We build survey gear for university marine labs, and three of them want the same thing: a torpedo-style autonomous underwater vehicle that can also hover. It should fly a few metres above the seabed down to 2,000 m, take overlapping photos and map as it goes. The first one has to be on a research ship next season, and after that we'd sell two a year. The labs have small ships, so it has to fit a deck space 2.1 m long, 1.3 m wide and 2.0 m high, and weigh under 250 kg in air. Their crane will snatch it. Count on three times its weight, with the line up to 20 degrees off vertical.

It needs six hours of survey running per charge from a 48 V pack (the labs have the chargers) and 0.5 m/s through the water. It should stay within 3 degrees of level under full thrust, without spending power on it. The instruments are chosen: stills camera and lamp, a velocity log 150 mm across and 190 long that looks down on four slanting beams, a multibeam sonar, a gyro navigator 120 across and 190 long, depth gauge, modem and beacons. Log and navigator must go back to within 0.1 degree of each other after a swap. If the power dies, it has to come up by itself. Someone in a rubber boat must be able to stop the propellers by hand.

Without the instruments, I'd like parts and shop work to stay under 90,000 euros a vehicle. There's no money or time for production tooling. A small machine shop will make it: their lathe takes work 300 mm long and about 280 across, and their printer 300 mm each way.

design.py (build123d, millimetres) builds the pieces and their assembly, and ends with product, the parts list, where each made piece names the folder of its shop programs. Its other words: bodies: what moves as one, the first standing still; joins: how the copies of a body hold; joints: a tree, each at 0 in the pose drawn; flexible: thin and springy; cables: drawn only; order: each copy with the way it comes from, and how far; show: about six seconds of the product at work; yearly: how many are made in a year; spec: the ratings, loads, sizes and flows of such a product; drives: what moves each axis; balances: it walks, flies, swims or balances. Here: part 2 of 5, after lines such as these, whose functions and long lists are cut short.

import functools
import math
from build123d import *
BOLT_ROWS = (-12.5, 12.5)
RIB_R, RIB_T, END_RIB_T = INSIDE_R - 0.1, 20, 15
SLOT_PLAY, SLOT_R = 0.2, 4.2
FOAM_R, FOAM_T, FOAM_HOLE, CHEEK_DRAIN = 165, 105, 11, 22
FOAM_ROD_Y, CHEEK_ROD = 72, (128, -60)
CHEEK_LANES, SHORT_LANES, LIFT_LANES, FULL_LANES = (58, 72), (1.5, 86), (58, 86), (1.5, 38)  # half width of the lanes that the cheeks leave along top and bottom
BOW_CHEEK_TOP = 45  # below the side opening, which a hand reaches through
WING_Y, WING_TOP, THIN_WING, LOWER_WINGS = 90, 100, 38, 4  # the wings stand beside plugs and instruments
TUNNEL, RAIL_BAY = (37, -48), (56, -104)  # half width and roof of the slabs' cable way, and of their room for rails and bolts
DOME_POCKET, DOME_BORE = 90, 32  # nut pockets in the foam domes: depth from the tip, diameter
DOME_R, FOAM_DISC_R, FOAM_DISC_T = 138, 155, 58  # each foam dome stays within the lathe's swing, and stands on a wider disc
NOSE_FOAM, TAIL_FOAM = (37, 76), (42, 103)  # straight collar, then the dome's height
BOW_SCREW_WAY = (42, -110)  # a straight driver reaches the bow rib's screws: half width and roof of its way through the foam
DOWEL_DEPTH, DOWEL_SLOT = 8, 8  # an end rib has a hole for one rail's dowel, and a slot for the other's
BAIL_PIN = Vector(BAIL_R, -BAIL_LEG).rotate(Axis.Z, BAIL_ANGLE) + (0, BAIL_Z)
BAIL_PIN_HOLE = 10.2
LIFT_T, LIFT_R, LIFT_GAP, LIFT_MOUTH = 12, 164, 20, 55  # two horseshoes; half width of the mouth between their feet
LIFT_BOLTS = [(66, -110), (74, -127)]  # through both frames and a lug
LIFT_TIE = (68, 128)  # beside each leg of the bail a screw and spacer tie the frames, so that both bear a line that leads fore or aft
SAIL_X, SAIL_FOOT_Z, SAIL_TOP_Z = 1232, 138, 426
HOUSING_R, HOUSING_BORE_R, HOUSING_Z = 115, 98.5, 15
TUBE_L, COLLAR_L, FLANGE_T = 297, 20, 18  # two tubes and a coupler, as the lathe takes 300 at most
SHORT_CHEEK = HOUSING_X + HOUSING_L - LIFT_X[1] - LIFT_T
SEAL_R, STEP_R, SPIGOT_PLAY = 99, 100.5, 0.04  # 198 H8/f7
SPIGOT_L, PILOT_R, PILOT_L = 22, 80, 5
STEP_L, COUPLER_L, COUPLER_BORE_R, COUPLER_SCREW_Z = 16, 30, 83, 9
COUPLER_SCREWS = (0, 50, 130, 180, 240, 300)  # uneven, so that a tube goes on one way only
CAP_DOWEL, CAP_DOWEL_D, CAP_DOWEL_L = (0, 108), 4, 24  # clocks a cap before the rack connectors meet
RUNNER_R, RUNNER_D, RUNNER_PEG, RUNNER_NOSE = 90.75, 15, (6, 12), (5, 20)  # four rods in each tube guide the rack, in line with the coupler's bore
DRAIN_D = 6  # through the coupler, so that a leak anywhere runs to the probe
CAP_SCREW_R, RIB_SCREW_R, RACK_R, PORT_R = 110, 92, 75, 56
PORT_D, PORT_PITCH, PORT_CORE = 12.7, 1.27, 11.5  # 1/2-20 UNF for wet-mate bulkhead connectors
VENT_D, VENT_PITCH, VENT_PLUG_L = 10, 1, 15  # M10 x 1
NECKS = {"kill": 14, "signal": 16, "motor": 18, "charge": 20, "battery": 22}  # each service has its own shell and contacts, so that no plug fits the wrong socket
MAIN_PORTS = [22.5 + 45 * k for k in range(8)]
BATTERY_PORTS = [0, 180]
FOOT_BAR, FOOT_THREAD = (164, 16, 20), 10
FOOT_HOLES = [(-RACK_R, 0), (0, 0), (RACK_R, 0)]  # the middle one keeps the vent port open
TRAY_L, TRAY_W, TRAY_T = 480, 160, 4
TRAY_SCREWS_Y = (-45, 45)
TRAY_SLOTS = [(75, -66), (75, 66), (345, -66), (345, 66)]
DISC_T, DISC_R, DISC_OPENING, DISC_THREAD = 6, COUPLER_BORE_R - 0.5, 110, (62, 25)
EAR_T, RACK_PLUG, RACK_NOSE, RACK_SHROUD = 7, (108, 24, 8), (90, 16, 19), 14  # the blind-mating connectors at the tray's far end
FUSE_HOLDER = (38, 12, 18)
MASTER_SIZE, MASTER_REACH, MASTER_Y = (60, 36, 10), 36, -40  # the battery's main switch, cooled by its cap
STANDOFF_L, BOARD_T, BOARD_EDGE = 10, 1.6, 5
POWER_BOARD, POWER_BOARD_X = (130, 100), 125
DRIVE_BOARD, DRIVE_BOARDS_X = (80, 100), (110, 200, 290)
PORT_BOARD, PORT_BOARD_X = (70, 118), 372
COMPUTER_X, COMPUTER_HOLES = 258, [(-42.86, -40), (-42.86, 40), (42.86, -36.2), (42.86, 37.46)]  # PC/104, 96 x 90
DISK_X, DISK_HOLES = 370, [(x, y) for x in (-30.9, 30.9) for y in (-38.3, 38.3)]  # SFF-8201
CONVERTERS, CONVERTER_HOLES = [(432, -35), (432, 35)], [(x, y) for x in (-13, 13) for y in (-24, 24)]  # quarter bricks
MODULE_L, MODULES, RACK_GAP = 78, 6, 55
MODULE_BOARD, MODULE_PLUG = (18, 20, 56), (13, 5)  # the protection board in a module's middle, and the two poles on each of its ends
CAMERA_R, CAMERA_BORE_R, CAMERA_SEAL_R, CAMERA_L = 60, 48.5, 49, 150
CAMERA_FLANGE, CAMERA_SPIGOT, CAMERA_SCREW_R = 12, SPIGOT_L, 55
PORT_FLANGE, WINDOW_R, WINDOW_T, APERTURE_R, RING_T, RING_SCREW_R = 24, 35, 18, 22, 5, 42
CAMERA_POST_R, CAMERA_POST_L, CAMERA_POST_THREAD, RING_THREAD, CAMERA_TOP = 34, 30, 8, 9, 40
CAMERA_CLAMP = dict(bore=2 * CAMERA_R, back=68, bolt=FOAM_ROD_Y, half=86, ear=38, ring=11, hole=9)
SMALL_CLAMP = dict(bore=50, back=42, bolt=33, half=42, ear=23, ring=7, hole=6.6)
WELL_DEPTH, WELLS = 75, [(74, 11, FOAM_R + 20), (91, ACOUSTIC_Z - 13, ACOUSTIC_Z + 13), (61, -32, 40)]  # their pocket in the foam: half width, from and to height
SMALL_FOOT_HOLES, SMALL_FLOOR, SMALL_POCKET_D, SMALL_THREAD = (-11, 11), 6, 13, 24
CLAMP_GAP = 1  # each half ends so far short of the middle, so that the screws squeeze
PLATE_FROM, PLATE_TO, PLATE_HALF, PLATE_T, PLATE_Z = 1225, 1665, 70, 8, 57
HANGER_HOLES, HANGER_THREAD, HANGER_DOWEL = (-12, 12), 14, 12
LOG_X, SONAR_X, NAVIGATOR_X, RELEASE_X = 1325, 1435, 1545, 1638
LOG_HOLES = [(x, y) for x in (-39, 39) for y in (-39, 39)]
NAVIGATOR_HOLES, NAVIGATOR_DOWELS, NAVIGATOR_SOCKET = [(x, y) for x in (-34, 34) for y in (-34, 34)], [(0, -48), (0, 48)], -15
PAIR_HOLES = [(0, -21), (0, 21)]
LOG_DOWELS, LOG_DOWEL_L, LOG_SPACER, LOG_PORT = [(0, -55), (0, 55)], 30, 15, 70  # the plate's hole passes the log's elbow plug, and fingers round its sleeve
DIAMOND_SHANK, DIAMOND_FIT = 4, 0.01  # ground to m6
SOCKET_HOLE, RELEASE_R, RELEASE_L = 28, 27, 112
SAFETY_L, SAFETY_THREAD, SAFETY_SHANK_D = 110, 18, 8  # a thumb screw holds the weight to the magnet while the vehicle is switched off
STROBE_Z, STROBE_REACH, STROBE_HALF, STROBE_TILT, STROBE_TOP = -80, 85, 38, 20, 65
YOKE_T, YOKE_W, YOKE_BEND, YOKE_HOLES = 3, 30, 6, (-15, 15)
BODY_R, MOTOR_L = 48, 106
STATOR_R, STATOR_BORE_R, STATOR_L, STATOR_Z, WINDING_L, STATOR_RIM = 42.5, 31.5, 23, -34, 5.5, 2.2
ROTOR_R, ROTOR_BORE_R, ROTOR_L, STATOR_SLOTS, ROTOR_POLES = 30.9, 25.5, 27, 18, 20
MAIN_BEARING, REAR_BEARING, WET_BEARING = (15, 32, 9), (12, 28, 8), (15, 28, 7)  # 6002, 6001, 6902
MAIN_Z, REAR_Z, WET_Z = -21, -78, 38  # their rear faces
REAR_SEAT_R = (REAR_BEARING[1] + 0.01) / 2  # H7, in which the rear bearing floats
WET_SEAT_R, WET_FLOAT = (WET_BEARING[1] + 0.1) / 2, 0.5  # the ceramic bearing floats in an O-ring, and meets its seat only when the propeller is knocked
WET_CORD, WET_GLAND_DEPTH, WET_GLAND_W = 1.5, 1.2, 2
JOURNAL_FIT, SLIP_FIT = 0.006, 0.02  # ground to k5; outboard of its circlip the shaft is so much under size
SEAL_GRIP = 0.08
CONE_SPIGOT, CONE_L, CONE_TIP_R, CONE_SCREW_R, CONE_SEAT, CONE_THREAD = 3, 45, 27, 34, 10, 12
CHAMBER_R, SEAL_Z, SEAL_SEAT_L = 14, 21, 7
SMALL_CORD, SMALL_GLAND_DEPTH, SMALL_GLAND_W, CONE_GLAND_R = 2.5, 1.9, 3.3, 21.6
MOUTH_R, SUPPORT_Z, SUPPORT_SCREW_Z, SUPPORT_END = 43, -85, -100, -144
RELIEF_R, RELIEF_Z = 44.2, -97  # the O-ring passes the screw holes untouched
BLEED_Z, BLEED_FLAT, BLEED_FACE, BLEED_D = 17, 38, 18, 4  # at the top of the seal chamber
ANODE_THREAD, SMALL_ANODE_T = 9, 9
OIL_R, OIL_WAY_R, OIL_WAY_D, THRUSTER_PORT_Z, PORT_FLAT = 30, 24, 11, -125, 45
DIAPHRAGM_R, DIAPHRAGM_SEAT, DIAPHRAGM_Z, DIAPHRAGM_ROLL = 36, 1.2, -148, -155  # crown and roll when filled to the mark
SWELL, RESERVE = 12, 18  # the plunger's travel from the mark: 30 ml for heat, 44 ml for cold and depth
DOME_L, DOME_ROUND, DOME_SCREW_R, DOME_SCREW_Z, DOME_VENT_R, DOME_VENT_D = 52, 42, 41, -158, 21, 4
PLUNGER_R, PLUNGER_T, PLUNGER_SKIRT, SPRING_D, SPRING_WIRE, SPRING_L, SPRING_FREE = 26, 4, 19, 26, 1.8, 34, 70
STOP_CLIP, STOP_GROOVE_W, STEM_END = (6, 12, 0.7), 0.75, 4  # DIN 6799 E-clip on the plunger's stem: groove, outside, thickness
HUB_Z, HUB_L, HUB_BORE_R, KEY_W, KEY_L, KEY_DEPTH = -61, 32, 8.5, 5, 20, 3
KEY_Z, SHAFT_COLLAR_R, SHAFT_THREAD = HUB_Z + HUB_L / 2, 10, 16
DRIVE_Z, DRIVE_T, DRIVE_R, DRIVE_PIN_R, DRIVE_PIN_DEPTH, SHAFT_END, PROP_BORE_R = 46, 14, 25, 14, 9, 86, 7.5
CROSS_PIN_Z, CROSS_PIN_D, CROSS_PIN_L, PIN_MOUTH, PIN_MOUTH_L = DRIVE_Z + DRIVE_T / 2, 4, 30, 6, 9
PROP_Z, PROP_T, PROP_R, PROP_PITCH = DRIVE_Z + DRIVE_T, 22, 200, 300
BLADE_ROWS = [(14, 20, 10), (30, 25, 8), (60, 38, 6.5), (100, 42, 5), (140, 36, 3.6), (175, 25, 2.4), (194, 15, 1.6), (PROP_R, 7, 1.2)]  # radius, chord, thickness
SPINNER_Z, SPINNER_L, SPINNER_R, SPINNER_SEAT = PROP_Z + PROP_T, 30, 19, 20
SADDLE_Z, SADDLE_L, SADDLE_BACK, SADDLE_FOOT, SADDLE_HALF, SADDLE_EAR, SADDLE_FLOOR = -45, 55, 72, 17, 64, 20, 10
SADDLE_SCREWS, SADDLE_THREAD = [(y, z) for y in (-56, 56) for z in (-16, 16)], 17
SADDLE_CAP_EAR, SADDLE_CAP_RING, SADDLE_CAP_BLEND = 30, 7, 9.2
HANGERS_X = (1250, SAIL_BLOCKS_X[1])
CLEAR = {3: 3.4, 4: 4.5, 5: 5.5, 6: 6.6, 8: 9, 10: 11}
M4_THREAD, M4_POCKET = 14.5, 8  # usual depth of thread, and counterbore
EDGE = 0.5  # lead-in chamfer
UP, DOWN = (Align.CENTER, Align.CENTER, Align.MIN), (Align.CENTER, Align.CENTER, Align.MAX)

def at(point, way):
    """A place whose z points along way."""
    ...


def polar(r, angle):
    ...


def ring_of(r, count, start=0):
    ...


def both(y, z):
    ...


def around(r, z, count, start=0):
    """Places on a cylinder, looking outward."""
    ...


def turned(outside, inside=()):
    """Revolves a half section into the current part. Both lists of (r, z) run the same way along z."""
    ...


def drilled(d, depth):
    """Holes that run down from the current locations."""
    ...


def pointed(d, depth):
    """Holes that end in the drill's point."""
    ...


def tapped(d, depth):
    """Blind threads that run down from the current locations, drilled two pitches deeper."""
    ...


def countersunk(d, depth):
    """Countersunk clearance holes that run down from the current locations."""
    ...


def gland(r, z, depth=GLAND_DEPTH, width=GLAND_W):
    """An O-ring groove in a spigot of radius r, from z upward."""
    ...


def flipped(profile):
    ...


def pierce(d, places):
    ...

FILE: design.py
def make_lift_frame():
    """The two stand back to back, so that each one's countersink faces the other's thread."""
    with BuildPart() as frame:
        with BuildSketch() as outline:
            Circle(LIFT_R)
            pierce(2 * HOUSING_R + 3, [(0, HOUSING_Z)])
            Rectangle(2 * LIFT_MOUTH, LIFT_R, align=(Align.CENTER, Align.MAX), mode=Mode.SUBTRACT)
            fillet([v for v in outline.vertices() if math.isclose(abs(v.X), LIFT_MOUTH)], 3)
            pierce(CLEAR[8], [place for bolt in LIFT_BOLTS for place in both(*bolt)])
            pierce(CLEAR[8], both(*CHEEK_ROD))
            pierce(BAIL_PIN_HOLE, both(BAIL_PIN.X, BAIL_PIN.Y))
            pierce(6, both(*LIFT_TIE)[:1])  # M6
        extrude(amount=LIFT_T)
        with Locations((*LIFT_TIE, LIFT_T)):
            countersunk(6, LIFT_T)
    return frame.part


# ======== Flotation

FOAM_GRADE = "syntactic foam, glass microspheres in epoxy, 0.38 g/cm3, rated 2000 m, proof-tested at 250 bar"


def make_foam_slab():
    with BuildPart() as slab:
        with BuildSketch():
            Circle(FOAM_R)
            split(bisect_by=Plane.XZ.offset(2 - SAIL_FOOT_Z))
            for half, roof in (TUNNEL, RAIL_BAY):
                with Locations((0, roof)):
                    RectangleRounded(2 * half, FOAM_R, 10, align=(Align.CENTER, Align.MAX), mode=Mode.SUBTRACT)
            pierce(FOAM_HOLE, both(FOAM_ROD_Y, 0))
        extrude(amount=FOAM_T)
    return slab.part


def well_outline():
    with BuildSketch(mode=Mode.PRIVATE) as well:
        for half, bottom, top in WELLS:
            with Locations((0, bottom)):
                RectangleRounded(2 * half, top - bottom, 10, align=(Align.CENTER, Align.MIN))
    return well.sketch


def bow_screw_way():
    with BuildSketch(mode=Mode.PRIVATE) as way:
        with Locations((0, BOW_SCREW_WAY[1])):
            RectangleRounded(2 * BOW_SCREW_WAY[0], FOAM_R, 10, align=(Align.CENTER, Align.MAX))
    return way.sketch


def make_bow_slab():
    """Its well is open to the top, for modem and tracking beacon."""
    with BuildPart() as slab:
        with BuildSketch():
            Circle(FOAM_R)
            add(bow_screw_way(), mode=Mode.SUBTRACT)
            pierce(FOAM_HOLE, both(FOAM_ROD_Y, 0))
        extrude(amount=FOAM_T)
        extrude(Pos(Z=FOAM_T) * well_outline(), WELL_DEPTH, dir=(0, 0, -1), mode=Mode.SUBTRACT)
    return slab.part


def cheek(length, lanes, top=FOAM_R, drained=False):
    with BuildPart() as block:
        with BuildSketch():
            Circle(FOAM_R)
            Polygon((lanes[0], top), (lanes[0], HOUSING_Z), (lanes[1], 0), (lanes[1], -FOAM_R), (FOAM_R + 1, -FOAM_R), (FOAM_R + 1, top), align=None, mode=Mode.INTERSECT)
            pierce(2 * HOUSING_R + 2, [(0, HOUSING_Z)])
            pierce(FOAM_HOLE, [CHEEK_ROD])
            if drained:
                pierce(CHEEK_DRAIN, [(BAIL_PIN.X, BAIL_PIN.Y)])  # clears the head of the bail's pin
        extrude(amount=length)
    return block.part


def make_foam_cheek():
    return cheek(FOAM_T, CHEEK_LANES)


def make_full_cheek():
    return cheek(FOAM_T, FULL_LANES)


def make_short_cheek():
    return cheek(SHORT_CHEEK, SHORT_LANES, drained=True)


def make_lift_cheek():
    """Its top stays open under the bail's slot."""
    return cheek(SHORT_CHEEK, LIFT_LANES, drained=True)


def make_bow_cheek():
    return cheek(SHORT_CHEEK, CHEEK_LANES, BOW_CHEEK_TOP)


def wing(length):
    with BuildPart() as block:
        with BuildSketch():
            Circle(FOAM_R)
            split(bisect_by=Plane.YZ.offset(WING_Y))
            split(bisect_by=Plane.XZ.offset(-WING_TOP))
            pierce(FOAM_HOLE, [CHEEK_ROD])
        extrude(amount=length)
    return block.part


def make_foam_wing():
    return wing(FOAM_T)


def make_thin_wing():
    return wing(THIN_WING)


def make_foam_disc():
    with BuildPart() as disc:
        with BuildSketch():
            Circle(FOAM_DISC_R)
            add(bow_screw_way(), mode=Mode.SUBTRACT)
            pierce(FOAM_HOLE, both(FOAM_ROD_Y, 0))
        extrude(amount=FOAM_DISC_T)
    return disc.part


def foam_dome(collar, height, notch=None):
    with BuildPart() as dome:
        with BuildSketch(Plane.XZ):
            with BuildLine():
                TangentArc((0, collar + height), (DOME_R, collar), tangent=(1, 0))
                Polyline((0, collar + height), (0, 0), (DOME_R, 0), (DOME_R, collar))
            make_face()
        revolve(axis=Axis.Z)
        with Locations(*both(FOAM_ROD_Y, 0)):
            Hole(FOAM_HOLE / 2)
        with Locations(*[(y, z, collar + height) for y, z in both(FOAM_ROD_Y, 0)]):
            drilled(DOME_BORE, DOME_POCKET)
        if notch:
            extrude(notch, collar + height, dir=(0, 0, 1), mode=Mode.SUBTRACT)
    return dome.part


def make_nose_foam():
    return foam_dome(*NOSE_FOAM, bow_screw_way())


def make_tail_foam():
    return foam_dome(*TAIL_FOAM)


# ======== Pressure housings

LEAD_IN, EDGE_BREAK = (1.5, 4), 0.3  # a ramp of 20 degrees, whose mouth is 1.2 wider than the largest fitted O-ring


def mouth(r):
    """The way into a seal bore of radius r, from its end face at z = 0."""
    return [(r + LEAD_IN[0] + EDGE_BREAK, 0), (r + LEAD_IN[0], EDGE_BREAK), (r, EDGE_BREAK + LEAD_IN[1])]


TUBE_OUTSIDE = [(HOUSING_R - EDGE, 0), (HOUSING_R, EDGE), (HOUSING_R, TUBE_L - EDGE), (HOUSING_R - EDGE, TUBE_L)]
TUBE_COUPLER_END = [(STEP_R + EDGE, 0), (STEP_R, EDGE), (STEP_R, STEP_L + 0.5), (SEAL_R, STEP_L + 4.5), (SEAL_R, COUPLER_L + 4), (HOUSING_BORE_R, COUPLER_L + 5)]
TUBE_CAP_END = [(HOUSING_BORE_R, TUBE_L - SPIGOT_L - 4), (SEAL_R, TUBE_L - SPIGOT_L - 3), *[(r, TUBE_L + z) for r, z in flipped(mouth(SEAL_R))]]
CAP_SCREW_DEPTH = 14


def coupler_ring(r, z):
    return [at((*polar(r, angle), z), (*polar(1, angle), 0)) for angle in COUPLER_SCREWS]


def make_housing_tube():
    """Bored from end to end. Its cap end is a plain face, all of which bears the cap's thrust."""
    with BuildPart() as tube:
        turned(TUBE_OUTSIDE, TUBE_COUPLER_END + TUBE_CAP_END)
        with Locations(*[(x, y, TUBE_L) for x, y in ring_of(CAP_SCREW_R, 6)]):
            tapped(5, CAP_SCREW_DEPTH)
        with Locations((*CAP_DOWEL, TUBE_L)):
            pointed(CAP_DOWEL_D, DOWEL_DEPTH + 2)
        with Locations(*coupler_ring(HOUSING_R, COUPLER_SCREW_Z)):
            countersunk(5, 20)
    return tube.part


COUPLER_GLAND_Z = COLLAR_L / 2 + STEP_L + 6.5
COUPLER_END = COLLAR_L / 2 + COUPLER_L + 1
COUPLER_HALF = [(HOUSING_R, COLLAR_L / 2 - EDGE), (HOUSING_R - EDGE, COLLAR_L / 2), (STEP_R - SPIGOT_PLAY, COLLAR_L / 2), (STEP_R - SPIGOT_PLAY, COLLAR_L / 2 + STEP_L - 1.5), (SEAL_R - SPIGOT_PLAY, COLLAR_L / 2 + STEP_L), *gland(SEAL_R, COUPLER_GLAND_Z), (SEAL_R - SPIGOT_PLAY, COUPLER_END - 1), (SEAL_R - 1, COUPLER_END)]
COUPLER_INSIDE = [(COUPLER_BORE_R + 1, -COUPLER_END), (COUPLER_BORE_R, 1 - COUPLER_END), (COUPLER_BORE_R, COUPLER_END - 1), (COUPLER_BORE_R + 1, COUPLER_END)]
COUPLER_SCREW_DEPTH = 12


def coupler_screw_places(r):
    return [place for side in (-1, 1) for place in coupler_ring(r, side * (COLLAR_L / 2 + COUPLER_SCREW_Z))]


def coupler_end_places(points):
    return [at((x, y, side * COUPLER_END), (0, 0, side)) for side in (-1, 1) for x, y in points]


RUNNERS, DRAINS = ring_of(RUNNER_R, 4, 45), ring_of(RUNNER_R, 2, 90)


def make_housing_coupler():
    with BuildPart() as coupler:
        turned(flipped(COUPLER_HALF) + COUPLER_HALF, COUPLER_INSIDE)
        with Locations(*coupler_screw_places(STEP_R)):
            tapped(5, COUPLER_SCREW_DEPTH)
        with Locations(*coupler_end_places(RUNNERS)):
            pointed(RUNNER_PEG[0], RUNNER_PEG[1] + 2)
        with Locations(*DRAINS):
            Hole(DRAIN_D / 2)
    return coupler.part


RUNNER_L, PEG_R = TUBE_L + COLLAR_L / 2 - SPIGOT_L - COUPLER_END - 2, RUNNER_PEG[0] / 2 + 0.04
RUNNER_OUTSIDE = [(PEG_R - EDGE, -RUNNER_PEG[1]), (PEG_R, EDGE - RUNNER_PEG[1]), (PEG_R, 0), (RUNNER_D / 2, 0), (RUNNER_D / 2, RUNNER_L - RUNNER_NOSE[1]), (RUNNER_NOSE[0] / 2, RUNNER_L)]


def make_rack_runner():
    with BuildPart() as runner:
        turned(RUNNER_OUTSIDE)
    return runner.part


CAP_GLANDS_Z, CAP_TOP = (-18.5, -10.5), FLANGE_T + PILOT_L
CAP_OUTSIDE = [(SEAL_R - 1, -SPIGOT_L), (SEAL_R - SPIGOT_PLAY, 1 - SPIGOT_L), *[corner for z in CAP_GLANDS_Z for corner in gland(SEAL_R, z)], (SEAL_R - SPIGOT_PLAY, 0), (HOUSING_R - EDGE, 0), (HOUSING_R, EDGE), (HOUSING_R, FLANGE_T - EDGE), (HOUSING_R - EDGE, FLANGE_T), (PILOT_R, FLANGE_T), (PILOT_R, CAP_TOP - 1), (PILOT_R - 1, CAP_TOP)]
PORT_DEPTH, VENT_DEPTH, CAP_THREAD = 16, 18, 16


def connector_ports(depth):
    drilled(PORT_D, PORT_DEPTH)
    drilled(PORT_CORE, depth)


def vent_ports(depth):
    drilled(VENT_D, VENT_DEPTH)
    drilled(VENT_D - VENT_PITCH, depth)


def rack_places():
    return [at((x, y, -SPIGOT_L), (0, 0, -1)) for x, y in ring_of(RACK_R, 4)]


CAP_DOWEL_HOLE, MASTER_HOLES = CAP_DOWEL_D + 0.2, both(MASTER_REACH, MASTER_Y)


def end_cap(ports, inner_threads=()):
    with BuildPart() as cap:
        turned(CAP_OUTSIDE)
        with Locations(*ring_of(CAP_SCREW_R, 6)):
            Hole(CLEAR[5] / 2)
        with Locations(CAP_DOWEL):
            Hole(CAP_DOWEL_HOLE / 2)
        for x, y in inner_threads:
            with Locations(at((x, y, -SPIGOT_L), (0, 0, -1))):
                tapped(4, M4_THREAD)
        with Locations(*[(x, y, FLANGE_T) for x, y in ring_of(RIB_SCREW_R, 4, 45)]):
            tapped(6, CAP_THREAD)  # for the rib's screws; in a fore cap, for the handle that draws it out
        if ports:
            with Locations(*rack_places()):
                tapped(6, CAP_THREAD)
            with Locations(*[(*polar(PORT_R, angle), CAP_TOP) for angle in ports]):
                connector_ports(CAP_TOP + SPIGOT_L)
        with Locations((0, 0, CAP_TOP)):
            vent_ports(CAP_TOP + SPIGOT_L)
    return cap.part


def make_main_cap():
    return end_cap(MAIN_PORTS)


def make_battery_cap():
    return end_cap(BATTERY_PORTS, MASTER_HOLES)


def make_blind_cap():
    return end_cap([])


def tray_foot_places():
    return [at((y, FOOT_BAR[1] / 2, FOOT_BAR[2] / 2), (0, 1, 0)) for y in TRAY_SCREWS_Y]


def make_tray_foot():
    with BuildPart() as foot:
        Box(*FOOT_BAR, align=UP)
        with Locations(*FOOT_HOLES):
            Hole(CLEAR[6] / 2)
        with Locations(*tray_foot_places()):
            tapped(4, FOOT_THREAD)
    return foot.part


def board_holes(size):
    return [(x * (size[0] / 2 - BOARD_EDGE), y * (size[1] / 2 - BOARD_EDGE)) for x in (-1, 1) for y in (-1, 1)]


def shifted(places, dx, dy=0):
    return [(x + dx, y + dy) for x, y in places]


TRAY_END_HOLES = [(x, y) for x in (FOOT_BAR[2] / 2, TRAY_L - FOOT_BAR[2] / 2) for y in TRAY_SCREWS_Y]
TRAY_TOP_POSTS = shifted(board_holes(POWER_BOARD), POWER_BOARD_X)
DRIVE_POSTS, PORT_POSTS = [hole for x in DRIVE_BOARDS_X for hole in shifted(board_holes(DRIVE_BOARD), x)], shifted(board_holes(PORT_BOARD), PORT_BOARD_X)
TRAY_UNDER_POSTS = DRIVE_POSTS + PORT_POSTS
TRAY_TOP_UNITS = shifted(COMPUTER_HOLES, COMPUTER_X) + shifted(DISK_HOLES, DISK_X)
TRAY_UNDER_UNITS = [hole for place in CONVERTERS for hole in shifted(CONVERTER_HOLES, *place)]


def make_tray():
    with BuildPart() as tray:
        with BuildSketch():
            RectangleRounded(TRAY_L, TRAY_W, 3, align=(Align.MIN, Align.CENTER))
            pierce(CLEAR[4], TRAY_END_HOLES)
            pierce(3, TRAY_TOP_POSTS + TRAY_UNDER_POSTS)  # M3
            pierce(CLEAR[3], TRAY_TOP_UNITS + TRAY_UNDER_UNITS)
            with Locations(*TRAY_SLOTS):
                SlotOverall(60, 16, mode=Mode.SUBTRACT)
        extrude(amount=TRAY_T)
    return tray.part


DISC_THREADS = [place for side in (-1, 1) for place in both(DISC_THREAD[0], side * DISC_THREAD[1])]


def make_end_disc():
    with BuildPart() as disc:
        with BuildSketch():
            Circle(DISC_R)
            pierce(CLEAR[6], ring_of(RACK_R, 4))
            pierce(4, DISC_THREADS)  # M4
            RectangleRounded(DISC_OPENING, DISC_OPENING, 20, mode=Mode.SUBTRACT)
        extrude(amount=DISC_T)
    return disc.part


def eared_body(size, reach):
    """A moulded body with a screw ear at each end."""
    Box(*size, align=UP)
    Box(2 * (reach + 6), size[1], EAR_T, align=UP)
    with Locations(*both(reach, 0)):
        Hole(CLEAR[4] / 2)


def make_rack_plug():
    with BuildPart() as plug:
        eared_body(RACK_PLUG, DISC_THREAD[0])
        Box(*RACK_NOSE, align=UP)
        chamfer(plug.edges().group_by(Axis.Z)[-1], 2)
    return plug.part


def make_rack_socket():
    with BuildPart() as socket:
        eared_body((*RACK_PLUG[:2], RACK_SHROUD), DISC_THREAD[0])
        with Locations((0, 0, 3)):
            Box(RACK_NOSE[0] + 1, RACK_NOSE[1] + 1, RACK_SHROUD, align=UP, mode=Mode.SUBTRACT)
    return socket.part


def make_fuse_holder():
    with BuildPart() as holder:
        eared_body(FUSE_HOLDER, DISC_THREAD[1])
    return holder.part


def make_battery_switch():
    with BuildPart() as switch:
        eared_body(MASTER_SIZE, MASTER_REACH)
    return switch.part


def board(size):
    with BuildPart() as pcb:
        with BuildSketch():
            Rectangle(*size)
            pierce(3.2, board_holes(size))
        extrude(amount=BOARD_T)
    return pcb.part


def make_power_board():
    return board(POWER_BOARD)


def make_drive_board():
    return board(DRIVE_BOARD)


def make_port_board():
    return board(PORT_BOARD)


def make_computer():
    with BuildPart() as stack:
        with Locations(*COMPUTER_HOLES):
            Cylinder(2.5, 40, align=UP)
        for z in (8, 23.2, 38.4):  # processor, serial and network cards
            with Locations((0, 0, z)):
                Box(96, 90, BOARD_T, align=UP)
                with Locations((-10, 5), (22, -12)):
                    Box(24, 24, 8, align=UP)
                with Locations((-39, 0)):
                    Box(8, 72, 14 if z < 30 else 10, align=UP)  # bus connector
        with Locations(*COMPUTER_HOLES):
            Hole(1.5, 7)
    return stack.part


def potted_unit(size, holes=()):
    with BuildPart() as unit:
        Box(*size, align=UP)
        fillet(unit.edges().filter_by(Axis.Z), 2)
        for hole in holes:
            with Locations(hole):
                Hole(1.5, 6)
    return unit.part


def make_battery_module():
    with BuildPart() as module:
        for z in (0, MODULE_L - 6):  # the frames that the cells are bonded into
            with BuildSketch(Plane.XY.offset(z)):
                Circle(DISC_R)
                pierce(CLEAR[6], ring_of(RACK_R, 4))
                pierce(40, [(0, 0)])
            extrude(amount=6)
        with BuildSketch(Plane.XY.offset(6)):
            with Locations(*ring_of(35.5, 10), *ring_of(58, 16, 11.25)):
                Circle(10.5)
        extrude(amount=MODULE_L - 12)
        with Locations((MODULE_PLUG[0] + 4, 0, MODULE_L / 2)):
            Box(*MODULE_BOARD)
    return module.part


# ======== Camera housing and instruments

CAMERA_SEAT = [*mouth(CAMERA_SEAL_R), (CAMERA_SEAL_R, CAMERA_SPIGOT + 3), (CAMERA_BORE_R, CAMERA_SPIGOT + 4)]
CAMERA_TUBE_OUTSIDE = [(CAMERA_R - EDGE, 0), (CAMERA_R, EDGE), (CAMERA_R, CAMERA_L - EDGE), (CAMERA_R - EDGE, CAMERA_L)]
CAMERA_TUBE_INSIDE = CAMERA_SEAT + [(r, z + CAMERA_L) for r, z in flipped(CAMERA_SEAT)]
CAMERA_ANODE = (-32, 0, CAMERA_FLANGE)
CAMERA_VENT = (0, 32, CAMERA_FLANGE)  # for the vacuum check and the fill with dry nitrogen


def camera_cap_profile(flange):
    return [(CAMERA_SEAL_R - 1, -CAMERA_SPIGOT), (CAMERA_SEAL_R - SPIGOT_PLAY, 1 - CAMERA_SPIGOT), *[corner for z in CAP_GLANDS_Z for corner in gland(CAMERA_SEAL_R, z)], (CAMERA_SEAL_R - SPIGOT_PLAY, 0), (CAMERA_R - EDGE, 0), (CAMERA_R, EDGE), (CAMERA_R, flange - EDGE), (CAMERA_R - EDGE, flange)]


WINDOW_Z = PORT_FLANGE - WINDOW_T + 0.2  # the glass stands proud, so that its ring presses on it
WINDOW_GLAND_R = 27.6
PORT_CAP_INSIDE = [(APERTURE_R + EDGE, -CAMERA_SPIGOT), (APERTURE_R, EDGE - CAMERA_SPIGOT), (APERTURE_R, WINDOW_Z), (WINDOW_R + 0.2, WINDOW_Z), (WINDOW_R + 0.2, PORT_FLANGE - EDGE), (WINDOW_R + 0.2 + EDGE, PORT_FLANGE)]


def camera_screw_places():
    return [at((x, y, z), (0, 0, z - 1)) for z in (0, CAMERA_L) for x, y in ring_of(CAMERA_SCREW_R, 4, 45)]


def make_camera_tube():
    with BuildPart() as tube:
        turned(CAMERA_TUBE_OUTSIDE, CAMERA_TUBE_INSIDE)
        with Locations(*camera_screw_places()):
            tapped(4, M4_THREAD)
    return tube.part

def make_camera_cap():
    with BuildPart() as cap:
        turned(camera_cap_profile(CAMERA_FLANGE))
        with Locations(*ring_of(CAMERA_SCREW_R, 4, 45)):
            Hole(CLEAR[4] / 2)
        with Locations((0, 0, CAMERA_FLANGE)):
            connector_ports(CAMERA_FLANGE + CAMERA_SPIGOT)
        with Locations(CAMERA_VENT):
            vent_ports(CAMERA_FLANGE + CAMERA_SPIGOT)
        with Locations(*[at((x, y, -CAMERA_SPIGOT), (0, 0, -1)) for x, y in ring_of(CAMERA_POST_R, 4, 45)]):
            tapped(3, CAMERA_POST_THREAD)
        with Locations(CAMERA_ANODE):
            tapped(5, ANODE_THREAD)
    return cap.part


def make_port_cap():
    with BuildPart() as cap:
        turned(camera_cap_profile(PORT_FLANGE), PORT_CAP_INSIDE)
        with BuildSketch(Plane.XY.offset(WINDOW_Z)):
            Circle(WINDOW_GLAND_R + SMALL_GLAND_W)
            Circle(WINDOW_GLAND_R, mode=Mode.SUBTRACT)
        extrude(amount=-SMALL_GLAND_DEPTH, mode=Mode.SUBTRACT)
        with Locations(*ring_of(CAMERA_SCREW_R, 4, 45)):
            Hole(CLEAR[4] / 2)
        with Locations(*[(x, y, PORT_FLANGE) for x, y in ring_of(RING_SCREW_R, 4)]):
            tapped(4, RING_THREAD)
    return cap.part


def make_window_ring():
    with BuildPart() as ring:
        with BuildSketch():
            Circle(RING_SCREW_R + 7)
            pierce(2 * WINDOW_R - 10, [(0, 0)])
            pierce(CLEAR[4], ring_of(RING_SCREW_R, 4))
        extrude(amount=RING_T)
    return ring.part


def make_still_camera():
    with BuildPart() as camera:
        Cylinder(CAMERA_POST_R + 6, 3, align=UP)
        Box(38, 38, 50, align=UP)
        turned([(14, 50), (14, 58), (18, 60), (18, 98), (17, 100)])
        with Locations(*ring_of(CAMERA_POST_R, 4, 45)):
            Hole(CLEAR[3] / 2)
    return camera.part


def clamp_bolt_places(size, x):
    return [at((x, y, RIB_T / 2), (1, 0, 0)) for y in (-size["bolt"], size["bolt"])]


def clamp_outline(size, is_cap):
    with BuildSketch(mode=Mode.PRIVATE) as outline:
        RectangleRounded(2 * (size["ear"] if is_cap else size["back"]), 2 * size["half"], 4)
        if is_cap:
            Circle(size["bore"] / 2 + size["ring"])
            fillet([v for v in outline.vertices() if math.isclose(abs(v.X), size["ear"]) and abs(v.Y) < size["bolt"]], SLOT_R)
        Circle(size["bore"] / 2, mode=Mode.SUBTRACT)
        split(bisect_by=Plane.YZ.offset(CLAMP_GAP))
    return outline.sketch


def clamp_half(size, is_cap):
    with BuildPart() as half:
        extrude(clamp_outline(size, is_cap), RIB_T, dir=(0, 0, 1))
        with Locations(*clamp_bolt_places(size, 0)):
            Hole(size["hole"] / 2)
    return half.part


def make_camera_saddle():
    return clamp_half(CAMERA_CLAMP, False)


def make_camera_clamp():
    return clamp_half(CAMERA_CLAMP, True)


def small_foot_places():
    return [at((SMALL_CLAMP["back"] - SMALL_FLOOR, y, RIB_T / 2), (-1, 0, 0)) for y in SMALL_FOOT_HOLES]


def make_instrument_saddle():
    with BuildPart() as saddle:
        extrude(clamp_outline(SMALL_CLAMP, False), RIB_T, dir=(0, 0, 1))
        with Locations(*small_foot_places()):
            Cylinder(SMALL_POCKET_D / 2, SMALL_CLAMP["back"], align=UP, mode=Mode.SUBTRACT)
            drilled(CLEAR[6], SMALL_FLOOR)
        with Locations(*[place * REVERSE for place in clamp_bolt_places(SMALL_CLAMP, CLAMP_GAP)]):
            tapped(6, SMALL_THREAD)
    return saddle.part


def make_instrument_clamp():
    return clamp_half(SMALL_CLAMP, True)


PLATE_SCREWS = [(x, y) for x in HANGERS_X for y in HANGER_HOLES] + shifted(LOG_HOLES, LOG_X) + shifted(PAIR_HOLES, SONAR_X) + shifted(NAVIGATOR_HOLES, NAVIGATOR_X) + shifted(PAIR_HOLES, RELEASE_X)
PLATE_DOWELS = [(x, 0) for x in HANGERS_X] + shifted(NAVIGATOR_DOWELS[:1], NAVIGATOR_X) + shifted(LOG_DOWELS[:1], LOG_X)
PLATE_PINS = shifted(NAVIGATOR_DOWELS[1:], NAVIGATOR_X) + shifted(LOG_DOWELS[1:], LOG_X)
PLATE_SOCKETS = [(x, 0) for x in (LOG_X, SONAR_X, NAVIGATOR_X + NAVIGATOR_SOCKET, RELEASE_X)]


def make_navigation_plate():
    with BuildPart() as plate:
        with BuildSketch():
            RectangleRounded(PLATE_TO - PLATE_FROM, 2 * PLATE_HALF, 20, align=(Align.MIN, Align.CENTER))
            for d, places in ((CLEAR[6], PLATE_SCREWS), (5, PLATE_DOWELS), (DIAMOND_SHANK, PLATE_PINS), (LOG_PORT, PLATE_SOCKETS[:1]), (SOCKET_HOLE, PLATE_SOCKETS[1:])):
                pierce(d, shifted(places, -PLATE_FROM))
        extrude(amount=PLATE_T)
    return plate.part


def make_strobe_yoke():
    with BuildPart() as yoke:
        with BuildSketch():
            with BuildLine():
                FilletPolyline(*[(y, x) for x, y in ((STROBE_REACH + YOKE_W / 2, -STROBE_HALF - YOKE_T), (0, -STROBE_HALF - YOKE_T), (0, STROBE_HALF + YOKE_T), (STROBE_REACH + YOKE_W / 2, STROBE_HALF + YOKE_T))], radius=YOKE_BEND + YOKE_T)
                FilletPolyline(*[(y, x) for x, y in ((STROBE_REACH + YOKE_W / 2, -STROBE_HALF), (YOKE_T, -STROBE_HALF), (YOKE_T, STROBE_HALF), (STROBE_REACH + YOKE_W / 2, STROBE_HALF))], radius=YOKE_BEND)
                for side in (-1, 1):
                    Line((side * STROBE_HALF, STROBE_REACH + YOKE_W / 2), (side * (STROBE_HALF + YOKE_T), STROBE_REACH + YOKE_W / 2))
            make_face()
        extrude(amount=YOKE_W / 2, both=True)
        with Locations(at((0, STROBE_REACH, 0), (1, 0, 0)), *[at((y, 0, 0), (0, 1, 0)) for y in YOKE_HOLES]):
            Hole(CLEAR[6] / 2)
    return yoke.part


def socket_shape(neck=NECKS["signal"]):
    """The outside of a wet-mate socket: hexagon, and a keyed neck for the plug's locking sleeve."""
    with BuildSketch(mode=Mode.PRIVATE) as hexagon:
        RegularPolygon(9.5 if neck < 19 else 12, 6, major_radius=False)
    with BuildPart(mode=Mode.PRIVATE) as socket:
        extrude(hexagon.sketch, 8)
        Cylinder(neck / 2, 22, align=UP)
    return socket.part


def instrument(profile, holes=(), socket_x=0, depth=14):
    """A round instrument that hangs from its top face, which has its socket and M6 holes."""
    with BuildPart(mode=Mode.PRIVATE) as body:
        turned(profile)
        with Locations((socket_x, 0)):
            add(socket_shape())
        for hole in holes:
            with Locations(hole):
                drilled(6, depth)
    return body.part


def make_velocity_log():
    with BuildPart() as log:
        add(instrument([(30, -190), (75, -165), (75, -130), (68, -124), (68, -20), (70, -18), (70, 0)], LOG_HOLES))
        with Locations(*LOG_DOWELS):
            drilled(5.04, 10)
        for x, y in ring_of(50, 4, 45):
            with Locations(at((x, y, -178), (x * 0.55, y * 0.55, -50))):
                Cylinder(22, 8)  # four transducers
    return log.part


def make_sonar():
    with BuildPart() as sonar:
        add(instrument([(27, -160), (27, 0)], PAIR_HOLES))
        with Locations((0, 0, -195)):
            Box(52, 148, 40, align=UP)
        fillet(sonar.edges().filter_by(Axis.Z).group_by(Axis.Z)[0], 21)
    return sonar.part


def make_navigator():
    with BuildPart() as navigator:
        add(instrument([(55, -190), (60, -185), (60, -170), (57, -168), (57, -18), (60, -16), (60, 0)], NAVIGATOR_HOLES, NAVIGATOR_SOCKET))
        with Locations(*NAVIGATOR_DOWELS):
            drilled(5.04, 10)
    return navigator.part


def make_weight_release():
    with BuildPart() as magnet:
        add(instrument([(RELEASE_R, -RELEASE_L), (RELEASE_R, 0)], PAIR_HOLES))
        with Locations(at((0, 0, -RELEASE_L), (0, 0, -1))):
            drilled(6, SAFETY_THREAD)
    return magnet.part


def make_strobe():
    with BuildPart() as strobe:
        with Locations((0, 0, STROBE_TOP)):
            add(instrument([(24, -110), (33, -104), (35, -100), (35, -4), (31, 0)]))
        Cylinder(10, 2 * STROBE_HALF, rotation=(90, 0, 0))
        with Locations(*[at((0, side * STROBE_HALF, 0), (0, side, 0)) for side in (-1, 1)]):
            drilled(6, 12)
    return strobe.part


# ======== Thruster

MOTOR_OUTSIDE = [(BODY_R - EDGE, -MOTOR_L), (BODY_R, EDGE - MOTOR_L), (BODY_R, -EDGE), (BODY_R - EDGE, 0)]
MOTOR_BORE = [(RELIEF_R + EDGE, -MOTOR_L), (RELIEF_R, EDGE - MOTOR_L), (RELIEF_R, RELIEF_Z), (MOUTH_R, RELIEF_Z + 3.3), (MOUTH_R, STATOR_Z - STATOR_L - 3), (STATOR_R + 0.025, STATOR_Z - STATOR_L - 2), (STATOR_R + 0.025, STATOR_Z), (STATOR_R - 1.2, STATOR_Z), (STATOR_R - 1.2, MAIN_Z - 4), (CHAMBER_R, MAIN_Z - 4)]
MOTOR_SEAT = [(CHAMBER_R, MAIN_Z), (MAIN_BEARING[1] / 2, MAIN_Z), (MAIN_BEARING[1] / 2, -EDGE), (MAIN_BEARING[1] / 2 + EDGE, 0)]


def make_motor_housing():
    with BuildPart() as housing:
        turned(MOTOR_OUTSIDE, MOTOR_BORE + MOTOR_SEAT)
        with BuildSketch():
            Circle(CONE_GLAND_R + SMALL_GLAND_W)
            Circle(CONE_GLAND_R, mode=Mode.SUBTRACT)
        extrude(amount=-SMALL_GLAND_DEPTH, mode=Mode.SUBTRACT)
        with Locations(*ring_of(CONE_SCREW_R, 4, 45)):
            tapped(4, CONE_THREAD)
        with Locations(*around(BODY_R, SUPPORT_SCREW_Z, 4, 45)):
            countersunk(4, 8)
    return housing.part


CONE_OUTSIDE = [(MAIN_BEARING[1] / 2 - EDGE, -CONE_SPIGOT), (MAIN_BEARING[1] / 2 - 0.02, EDGE - CONE_SPIGOT), (MAIN_BEARING[1] / 2 - 0.02, 0), (BODY_R - EDGE, 0), (BODY_R, EDGE), (BODY_R, CONE_SEAT), (CONE_TIP_R, CONE_L)]
CONE_CHAMBER = [(CHAMBER_R + 0.3, -CONE_SPIGOT), (CHAMBER_R, 1 - CONE_SPIGOT), (CHAMBER_R, SEAL_Z + SEAL_SEAT_L), (10, SEAL_Z + SEAL_SEAT_L)]
WET_GLAND_Z = WET_Z + (WET_BEARING[2] - WET_GLAND_W) / 2
WET_GLAND = [(WET_SEAT_R, WET_GLAND_Z), (WET_SEAT_R + WET_GLAND_DEPTH, WET_GLAND_Z), (WET_SEAT_R + WET_GLAND_DEPTH, WET_GLAND_Z + WET_GLAND_W), (WET_SEAT_R, WET_GLAND_Z + WET_GLAND_W)]
CONE_NOSE = [(10, WET_Z - WET_FLOAT), (WET_SEAT_R, WET_Z - WET_FLOAT), *WET_GLAND, (WET_SEAT_R, CONE_L - EDGE), (WET_SEAT_R + EDGE, CONE_L)]
BLEED_PORT, BLEED_THREAD = at((BLEED_FLAT, 0, BLEED_Z), (1, 0, 0)), VENT_PLUG_L + 2


def make_output_cone():
    with BuildPart() as cone:
        turned(CONE_OUTSIDE, CONE_CHAMBER + CONE_NOSE)
        with Locations(*[(x, y, CONE_L) for x, y in ring_of(CONE_SCREW_R, 4, 45)]):
            CounterBoreHole(CLEAR[4] / 2, M4_POCKET / 2, CONE_L - CONE_SEAT)
        with Locations(BLEED_PORT):
            Cylinder(BLEED_FACE / 2, BODY_R - BLEED_FLAT, align=UP, mode=Mode.SUBTRACT)
            drilled(VENT_D, BLEED_THREAD)
            drilled(VENT_D - VENT_PITCH, BLEED_THREAD + 2 * VENT_PITCH)
            drilled(BLEED_D, BLEED_FLAT)
    return cone.part


SUPPORT_GLAND_Z, SUPPORT_TOP = SUPPORT_Z - 7, REAR_Z + REAR_BEARING[2]
SUPPORT_OUTSIDE = [(BODY_R - EDGE, SUPPORT_END), (BODY_R, SUPPORT_END + EDGE), (BODY_R, -MOTOR_L - EDGE), (BODY_R - EDGE, -MOTOR_L), (RELIEF_R - SPIGOT_PLAY, -MOTOR_L), (RELIEF_R - SPIGOT_PLAY, RELIEF_Z - 0.3), (MOUTH_R - SPIGOT_PLAY, RELIEF_Z + 0.9), *gland(MOUTH_R, SUPPORT_GLAND_Z, SMALL_GLAND_DEPTH, SMALL_GLAND_W), (MOUTH_R - SPIGOT_PLAY, SUPPORT_Z - 1), (MOUTH_R - 1, SUPPORT_Z), (18, SUPPORT_Z), (18, SUPPORT_TOP - EDGE), (18 - EDGE, SUPPORT_TOP)]
SUPPORT_CHAMBER = [(DIAPHRAGM_R, SUPPORT_END), (DIAPHRAGM_R, SUPPORT_END + DIAPHRAGM_SEAT), (OIL_R, SUPPORT_END + DIAPHRAGM_SEAT), (OIL_R, -MOTOR_L), (12, -MOTOR_L)]
SUPPORT_SEAT = [(12, REAR_Z - 0.5), (REAR_SEAT_R, REAR_Z - 0.5), (REAR_SEAT_R, SUPPORT_TOP - EDGE), (REAR_BEARING[1] / 2 + EDGE, SUPPORT_TOP)]
FILL_PORT, ANODE_SEAT, THRUSTER_PORT = around(PORT_FLAT, THRUSTER_PORT_Z, 4)[:3]
SPOT_FACE = 28


def dome_screw_places(z):
    return [at((x, y, z), (0, 0, -1)) for x, y in ring_of(DOME_SCREW_R, 4, 45)]


def make_rear_support():
    with BuildPart() as support:
        turned(SUPPORT_OUTSIDE, SUPPORT_CHAMBER + SUPPORT_SEAT)
        with Locations(*[(x, y, SUPPORT_Z) for x, y in ring_of(OIL_WAY_R, 4)]):
            drilled(OIL_WAY_D, SUPPORT_Z + MOTOR_L)
        with Locations(*around(RELIEF_R, SUPPORT_SCREW_Z, 4, 45)):
            tapped(4, M4_THREAD)
        with Locations(*dome_screw_places(SUPPORT_END)):
            tapped(4, M4_THREAD)
        with Locations(THRUSTER_PORT, FILL_PORT, ANODE_SEAT):
            Cylinder(SPOT_FACE / 2, BODY_R - PORT_FLAT, align=UP, mode=Mode.SUBTRACT)
        with Locations(THRUSTER_PORT):
            drilled(PORT_D, 20)
        with Locations(FILL_PORT):
            drilled(VENT_D, 20)
        with Locations(ANODE_SEAT):
            tapped(5, ANODE_THREAD)
    return support.part


SPRING_Z = DIAPHRAGM_Z - PLUNGER_T - SPRING_L
DOME_TIP = SUPPORT_END - DOME_L
DOME_FLOOR = DIAPHRAGM_Z - PLUNGER_SKIRT - SWELL  # the plunger's stop
DOME_OUTSIDE = [(BODY_R - DOME_ROUND, DOME_TIP), (BODY_R, DOME_TIP + DOME_ROUND), (BODY_R, SUPPORT_END - EDGE), (BODY_R - EDGE, SUPPORT_END)]
DOME_INSIDE = [(4.25, DOME_TIP), (4.25, SPRING_Z), (SPRING_D / 2 + 1, SPRING_Z), (SPRING_D / 2 + 1, DOME_FLOOR), (OIL_R, DOME_FLOOR), (OIL_R, SUPPORT_END - 1), (OIL_R + 1, SUPPORT_END)]


def dome_scallops():
    with BuildSketch(mode=Mode.PRIVATE) as scallops:
        with PolarLocations(DOME_SCREW_R + M4_POCKET / 2, 4, 45):
            SlotCenterToCenter(M4_POCKET, M4_POCKET)
    return scallops.sketch


def make_compensator_dome():
    with BuildPart() as dome:
        with BuildSketch(Plane.XZ):
            with BuildLine():
                TangentArc(*DOME_OUTSIDE[:2], tangent=(1, 0))
                Polyline(*DOME_OUTSIDE[1:], *DOME_INSIDE[::-1], DOME_OUTSIDE[0])
            make_face()
        revolve(axis=Axis.Z)
        extrude(Pos(Z=DOME_SCREW_Z) * dome_scallops(), DOME_L, dir=(0, 0, -1), mode=Mode.SUBTRACT)
        with Locations(*dome_screw_places(DOME_SCREW_Z)):
            Hole(CLEAR[4] / 2, DOME_L)
        with Locations(*ring_of(DOME_VENT_R, 4)):
            Hole(DOME_VENT_D / 2, -DOME_TIP)
    return dome.part


STOP_Z = DOME_TIP - RESERVE  # the clip meets the dome's tip when the reserve is spent
PLUNGER_BACK, SKIRT_END, STEM_TIP = DIAPHRAGM_Z - PLUNGER_T, DIAPHRAGM_Z - PLUNGER_SKIRT, STOP_Z - STEM_END
PLUNGER_HOLLOW, PLUNGER_EDGE = (10.5, PLUNGER_R - 3), 2
FILL_MARK = [(4, DOME_TIP - 1.5), (3.6, DOME_TIP - 1.5), (3.6, DOME_TIP), (4, DOME_TIP)]
STOP_GROOVE = [(4, STOP_Z - STOP_GROOVE_W), (STOP_CLIP[0] / 2, STOP_Z - STOP_GROOVE_W), (STOP_CLIP[0] / 2, STOP_Z), (4, STOP_Z)]
PLUNGER_OUTSIDE = [(3.5, STEM_TIP), (4, STEM_TIP + EDGE), *STOP_GROOVE, *FILL_MARK, (4, SKIRT_END), (PLUNGER_R - EDGE, SKIRT_END), (PLUNGER_R, SKIRT_END + EDGE), (PLUNGER_R, DIAPHRAGM_Z - PLUNGER_EDGE), (PLUNGER_R - PLUNGER_EDGE, DIAPHRAGM_Z)]


def make_plunger():
    """The diaphragm rolls on its skirt. The wide groove in its stem just shows when the thruster is full; the narrow one takes the stop clip."""
    with BuildPart() as plunger:
        turned(PLUNGER_OUTSIDE)
        with BuildSketch(Plane.XY.offset(SKIRT_END)):
            Circle(PLUNGER_HOLLOW[1])
            Circle(PLUNGER_HOLLOW[0], mode=Mode.SUBTRACT)
        extrude(amount=PLUNGER_BACK - SKIRT_END, mode=Mode.SUBTRACT)
    return plunger.part


def make_compensator_spring():
    return sleeve(SPRING_D - 2 * SPRING_WIRE, SPRING_D, SPRING_L)


def make_diaphragm():
    """A top hat that lies on the plunger, turns in a roll, and comes back along the dome's bore."""
    rim, wall = SUPPORT_END + DIAPHRAGM_SEAT + 0.3, 0.6  # its flange is squeezed by a fifth
    with BuildPart() as diaphragm:
        with BuildSketch(Plane.XZ):
            with BuildLine():
                for t, flange in ((0, SUPPORT_END), (wall, rim)):
                    Polyline((0, DIAPHRAGM_Z + t), (PLUNGER_R - PLUNGER_EDGE + t, DIAPHRAGM_Z + t), (PLUNGER_R + t, DIAPHRAGM_Z - PLUNGER_EDGE + t), (PLUNGER_R + t, DIAPHRAGM_ROLL))
                    TangentArc((PLUNGER_R + t, DIAPHRAGM_ROLL), (OIL_R - t, DIAPHRAGM_ROLL), tangent=(0, -1))
                    Polyline((OIL_R - t, DIAPHRAGM_ROLL), (OIL_R - t, flange), (DIAPHRAGM_R - 0.5, flange))
                Line((DIAPHRAGM_R - 0.5, SUPPORT_END), (DIAPHRAGM_R - 0.5, rim))
                Line((0, DIAPHRAGM_Z), (0, DIAPHRAGM_Z + wall))
            make_face()
        revolve(axis=Axis.Z)
    return diaphragm.part


CLIP_W = 1.1
CLIPS = {17: (16.2, HUB_Z - CLIP_W), 15: (14.3, MAIN_Z + 2 * MAIN_BEARING[2])}  # DIN 471: groove diameter, and where the groove starts
JOURNAL_R, MAIN_R = (REAR_BEARING[0] + JOURNAL_FIT) / 2, MAIN_BEARING[0] / 2
OUTBOARD_R = MAIN_R - SLIP_FIT / 2


def clip_groove(d):
    root, z = CLIPS[d]
    return [(d / 2, z), (root / 2, z), (root / 2, z + CLIP_W), (d / 2, z + CLIP_W)]


SHAFT_OUTSIDE = [(JOURNAL_R - EDGE, REAR_Z - 1), (JOURNAL_R, REAR_Z - EDGE), (JOURNAL_R, SUPPORT_TOP), (HUB_BORE_R - 1, SUPPORT_TOP), (HUB_BORE_R, SUPPORT_TOP + 1), *clip_groove(17), (HUB_BORE_R, HUB_Z + HUB_L), (SHAFT_COLLAR_R, HUB_Z + HUB_L), (SHAFT_COLLAR_R, MAIN_Z), (MAIN_R + JOURNAL_FIT / 2, MAIN_Z), (MAIN_R + JOURNAL_FIT / 2, CLIPS[15][1]), *clip_groove(15)[1:3], (OUTBOARD_R, CLIPS[15][1] + CLIP_W), (OUTBOARD_R, SHAFT_END - 1), (OUTBOARD_R - EDGE, SHAFT_END)]


def make_shaft():
    with BuildPart() as shaft:
        turned(SHAFT_OUTSIDE)
        with BuildSketch(Plane.YZ.offset(HUB_BORE_R - KEY_DEPTH)):
            with Locations((0, KEY_Z)):
                SlotOverall(KEY_L, KEY_W, rotation=90)
        extrude(amount=KEY_W, mode=Mode.SUBTRACT)
        with Locations(at((0, 0, CROSS_PIN_Z), (1, 0, 0))):
            Hole(CROSS_PIN_D / 2)
        with Locations((0, 0, SHAFT_END)):
            tapped(5, SHAFT_THREAD)
    return shaft.part


HUB_OUTSIDE = [(ROTOR_BORE_R - EDGE, HUB_Z), (ROTOR_BORE_R - 0.015, HUB_Z + EDGE), (ROTOR_BORE_R - 0.015, STATOR_Z + 2), (ROTOR_BORE_R + 2, STATOR_Z + 2), (ROTOR_BORE_R + 2, HUB_Z + HUB_L)]
HUB_INSIDE = [(HUB_BORE_R + 0.3, HUB_Z), (HUB_BORE_R + 0.01, HUB_Z + 0.3), (HUB_BORE_R + 0.01, HUB_Z + HUB_L - EDGE), (HUB_BORE_R + EDGE, HUB_Z + HUB_L)]
KEYWAY_TO = HUB_BORE_R + 2.3  # DIN 6885


def make_rotor_hub():
    with BuildPart() as hub:
        turned(HUB_OUTSIDE, HUB_INSIDE)
        with Locations((0, 0, KEY_Z)):
            Box(KEYWAY_TO, KEY_W, HUB_L, align=(Align.MIN, Align.CENTER, Align.CENTER), mode=Mode.SUBTRACT)
    return hub.part


DRIVE_OUTSIDE = [(DRIVE_R - EDGE, DRIVE_Z), (DRIVE_R, DRIVE_Z + EDGE), (DRIVE_R, PROP_Z - EDGE), (DRIVE_R - EDGE, PROP_Z)]
DRIVE_INSIDE = [(PROP_BORE_R + 0.3, DRIVE_Z), (PROP_BORE_R, DRIVE_Z + 0.3), (PROP_BORE_R, PROP_Z)]
DRIVE_PINS = ring_of(DRIVE_PIN_R, 2, 90)


def make_drive_plate():
    with BuildPart() as plate:
        turned(DRIVE_OUTSIDE, DRIVE_INSIDE)
        with Locations(at((0, 0, CROSS_PIN_Z), (1, 0, 0))):
            Hole(CROSS_PIN_D / 2)
        with Locations(*around(DRIVE_R, CROSS_PIN_Z, 2)):
            pointed(PIN_MOUTH, PIN_MOUTH_L)
        with Locations(*[(x, y, PROP_Z) for x, y in DRIVE_PINS]):
            pointed(4, DRIVE_PIN_DEPTH + 1)
    return plate.part


SPINNER_OUTSIDE = [(SPINNER_R, SPINNER_Z), (6.5, SPINNER_Z + SPINNER_L)]
SPINNER_ARC = 60
SPINNER_INSIDE = [(MAIN_R + 0.25, SPINNER_Z), (MAIN_R + 0.25, SHAFT_END + 2), (CLEAR[5] / 2, SHAFT_END + 2), (CLEAR[5] / 2, SPINNER_Z + SPINNER_SEAT), (4.75, SPINNER_Z + SPINNER_SEAT), (4.75, SPINNER_Z + SPINNER_L)]


def make_spinner():
    with BuildPart() as spinner:
        with BuildSketch(Plane.XZ):
            with BuildLine():
                RadiusArc(*SPINNER_OUTSIDE, -SPINNER_ARC)
                Polyline(SPINNER_OUTSIDE[1], *SPINNER_INSIDE[::-1], SPINNER_OUTSIDE[0])
            make_face()
        revolve(axis=Axis.Z)
    return spinner.part


def propeller(hand):
    """Three slender blades of constant pitch; hand 1 is right-handed."""
    with BuildPart(mode=Mode.PRIVATE) as blade:
        for r, chord, thickness in BLADE_ROWS:
            with BuildSketch(Plane.YZ.offset(r)):
                with Locations((0, PROP_Z + PROP_T / 2)):
                    Ellipse(chord / 2, thickness / 2, rotation=hand * min(math.degrees(math.atan2(PROP_PITCH, 2 * math.pi * r)), 50))
        loft()
    with BuildPart() as prop:
        turned([(DRIVE_R, PROP_Z), (SPINNER_R, SPINNER_Z)])
        with PolarLocations(0, 3):
            add(blade.part)
        with Locations((0, 0, PROP_Z)):
            Hole(PROP_BORE_R + 0.03)
            with Locations(*DRIVE_PINS):
                Hole(2.05, 9)
    return prop.part


def saddle_bolt_places():
    return [at((SADDLE_FLOOR - SADDLE_BACK, 0, row), (1, 0, 0)) for row in BOLT_ROWS]


def saddle_screw_places(x):
    return [at((x, y, z), (1, 0, 0)) for y, z in SADDLE_SCREWS]


SADDLE_POCKET_D = 20


def make_thruster_saddle():
    with BuildPart() as saddle:
        with BuildSketch():
            side = [(-SADDLE_BACK, SADDLE_FOOT), (-SADDLE_EAR - 4, SADDLE_HALF), (-CLAMP_GAP, SADDLE_HALF)]
            Polygon(*[(x, -y) for x, y in side], *side[::-1], align=None)
            Circle(BODY_R, mode=Mode.SUBTRACT)
        extrude(amount=SADDLE_L / 2, both=True)
        with Locations(*saddle_bolt_places()):
            Cylinder(SADDLE_POCKET_D / 2, SADDLE_BACK, align=UP, mode=Mode.SUBTRACT)
            drilled(CLEAR[8], SADDLE_FLOOR)
        with Locations(*saddle_screw_places(-CLAMP_GAP)):
            tapped(6, SADDLE_THREAD)
    return saddle.part


def make_saddle_cap():
    with BuildPart() as cap:
        with BuildSketch() as outline:
            RectangleRounded(2 * SADDLE_CAP_EAR, 2 * SADDLE_HALF, 2)
            Circle(BODY_R + SADDLE_CAP_RING)
            fillet([v for v in outline.vertices() if math.isclose(abs(v.X), SADDLE_CAP_EAR) and abs(v.Y) < BODY_R], SADDLE_CAP_BLEND)
            Circle(BODY_R, mode=Mode.SUBTRACT)
            split(bisect_by=Plane.YZ.offset(CLAMP_GAP))
        extrude(amount=SADDLE_L / 2, both=True)
        with Locations(*saddle_screw_places(SADDLE_CAP_EAR)):
            drilled(CLEAR[6], SADDLE_CAP_EAR)
    return cap.part


def make_stator():
    with BuildPart() as stack:
        Cylinder(STATOR_R, STATOR_L, align=UP)
        Hole(STATOR_BORE_R)
        with PolarLocations(STATOR_BORE_R, STATOR_SLOTS):
            Box(2.4, 1.2, STATOR_L, align=UP, mode=Mode.SUBTRACT)  # slot mouths between the teeth
    return stack.part


WINDING_IN, WINDING_OUT = STATOR_BORE_R + 1.3, STATOR_R - STATOR_RIM
WINDING_R, WINDING_TOP, PHASE_L = (WINDING_IN + WINDING_OUT) / 2, STATOR_L + WINDING_L, 15


def make_windings():
    with BuildPart() as windings:
        with Locations((0, 0, -WINDING_L), (0, 0, STATOR_L)):
            add(sleeve(2 * WINDING_IN, 2 * WINDING_OUT, WINDING_L))
        ends = windings.edges().filter_by(GeomType.CIRCLE).group_by(Axis.Z)
        chamfer(ends[0] + ends[-1], WINDING_L * 0.3)
        with Locations((0, 0, -WINDING_L), (0, 0, WINDING_TOP)), PolarLocations(WINDING_R, STATOR_SLOTS):
            Box(WINDING_OUT - WINDING_IN + 2, 0.5 + STATOR_R / 75, 1.5 * WINDING_L, mode=Mode.SUBTRACT)  # between the coils
    return windings.part


def make_hall_board():
    with BuildPart() as hall:
        with BuildSketch(Plane.XY.offset(WINDING_TOP)):
            Circle(WINDING_R + 2)
            Circle(STATOR_BORE_R + 0.4, mode=Mode.SUBTRACT)
            split(bisect_by=Plane.YZ)
        extrude(amount=1.2)
        with Locations((0, 0, STATOR_L + 0.2)), PolarLocations(STATOR_BORE_R + 0.65, 3, -12, 36):
            Box(1, 2.8, WINDING_L + 0.8, align=UP)  # Hall sensors, 120 electrical degrees apart
        with Locations((WINDING_R, 0, WINDING_TOP)), GridLocations(1, 1.4, 1, 5):
            Box(1.2, 1.2, 2.5, align=UP)  # pads of the sensor leads
        with Locations((0, 0, WINDING_TOP)), PolarLocations(WINDING_R, 3, 170, 60):
            Cylinder(1, PHASE_L, align=UP)  # the start of the three phase leads
    return hall.part


def make_rotor():
    with BuildPart() as rotor:
        with Locations((0, 0, STATOR_L / 2)):
            Cylinder(ROTOR_R, ROTOR_L)
            Hole(ROTOR_BORE_R)
            with PolarLocations(ROTOR_R, ROTOR_POLES):
                Box((ROTOR_R - ROTOR_BORE_R) * 1.1, 0.5, ROTOR_L, mode=Mode.SUBTRACT)  # between the magnets
    return rotor.part


def make_seal_head():
    with BuildPart() as head:
        start = CLIPS[15][1] + 1
        turned([(12.5, start), (12.5, start + 6), (10.5, start + 6), (10.5, SEAL_Z - 6), (12, SEAL_Z - 6), (12, SEAL_Z - 2), (10.5, SEAL_Z)], [(MAIN_R - SEAL_GRIP / 2, start), (MAIN_R - SEAL_GRIP / 2, start + 6), (8.2, start + 6), (8.2, SEAL_Z)])
    return head.part


# ======== Standard parts


@functools.cache
def sleeve(bore, outside, length):
    with BuildPart(mode=Mode.PRIVATE) as ring:
        Cylinder(outside / 2, length, align=UP)
        Hole(bore / 2)
    return ring.part


def revolved(outside, inside=()):
    with BuildPart() as part:
        turned(outside, inside)
    return part.part


def key_socket(size, z, depth):
    with BuildSketch(Plane.XY.offset(z)) as hexagon:
        RegularPolygon(size / 2, 6, major_radius=False)
    extrude(hexagon.sketch, -depth, mode=Mode.SUBTRACT)


def shank(d, length):
    return [(0.39 * d, -length), (d / 2, 0.11 * d - length)]
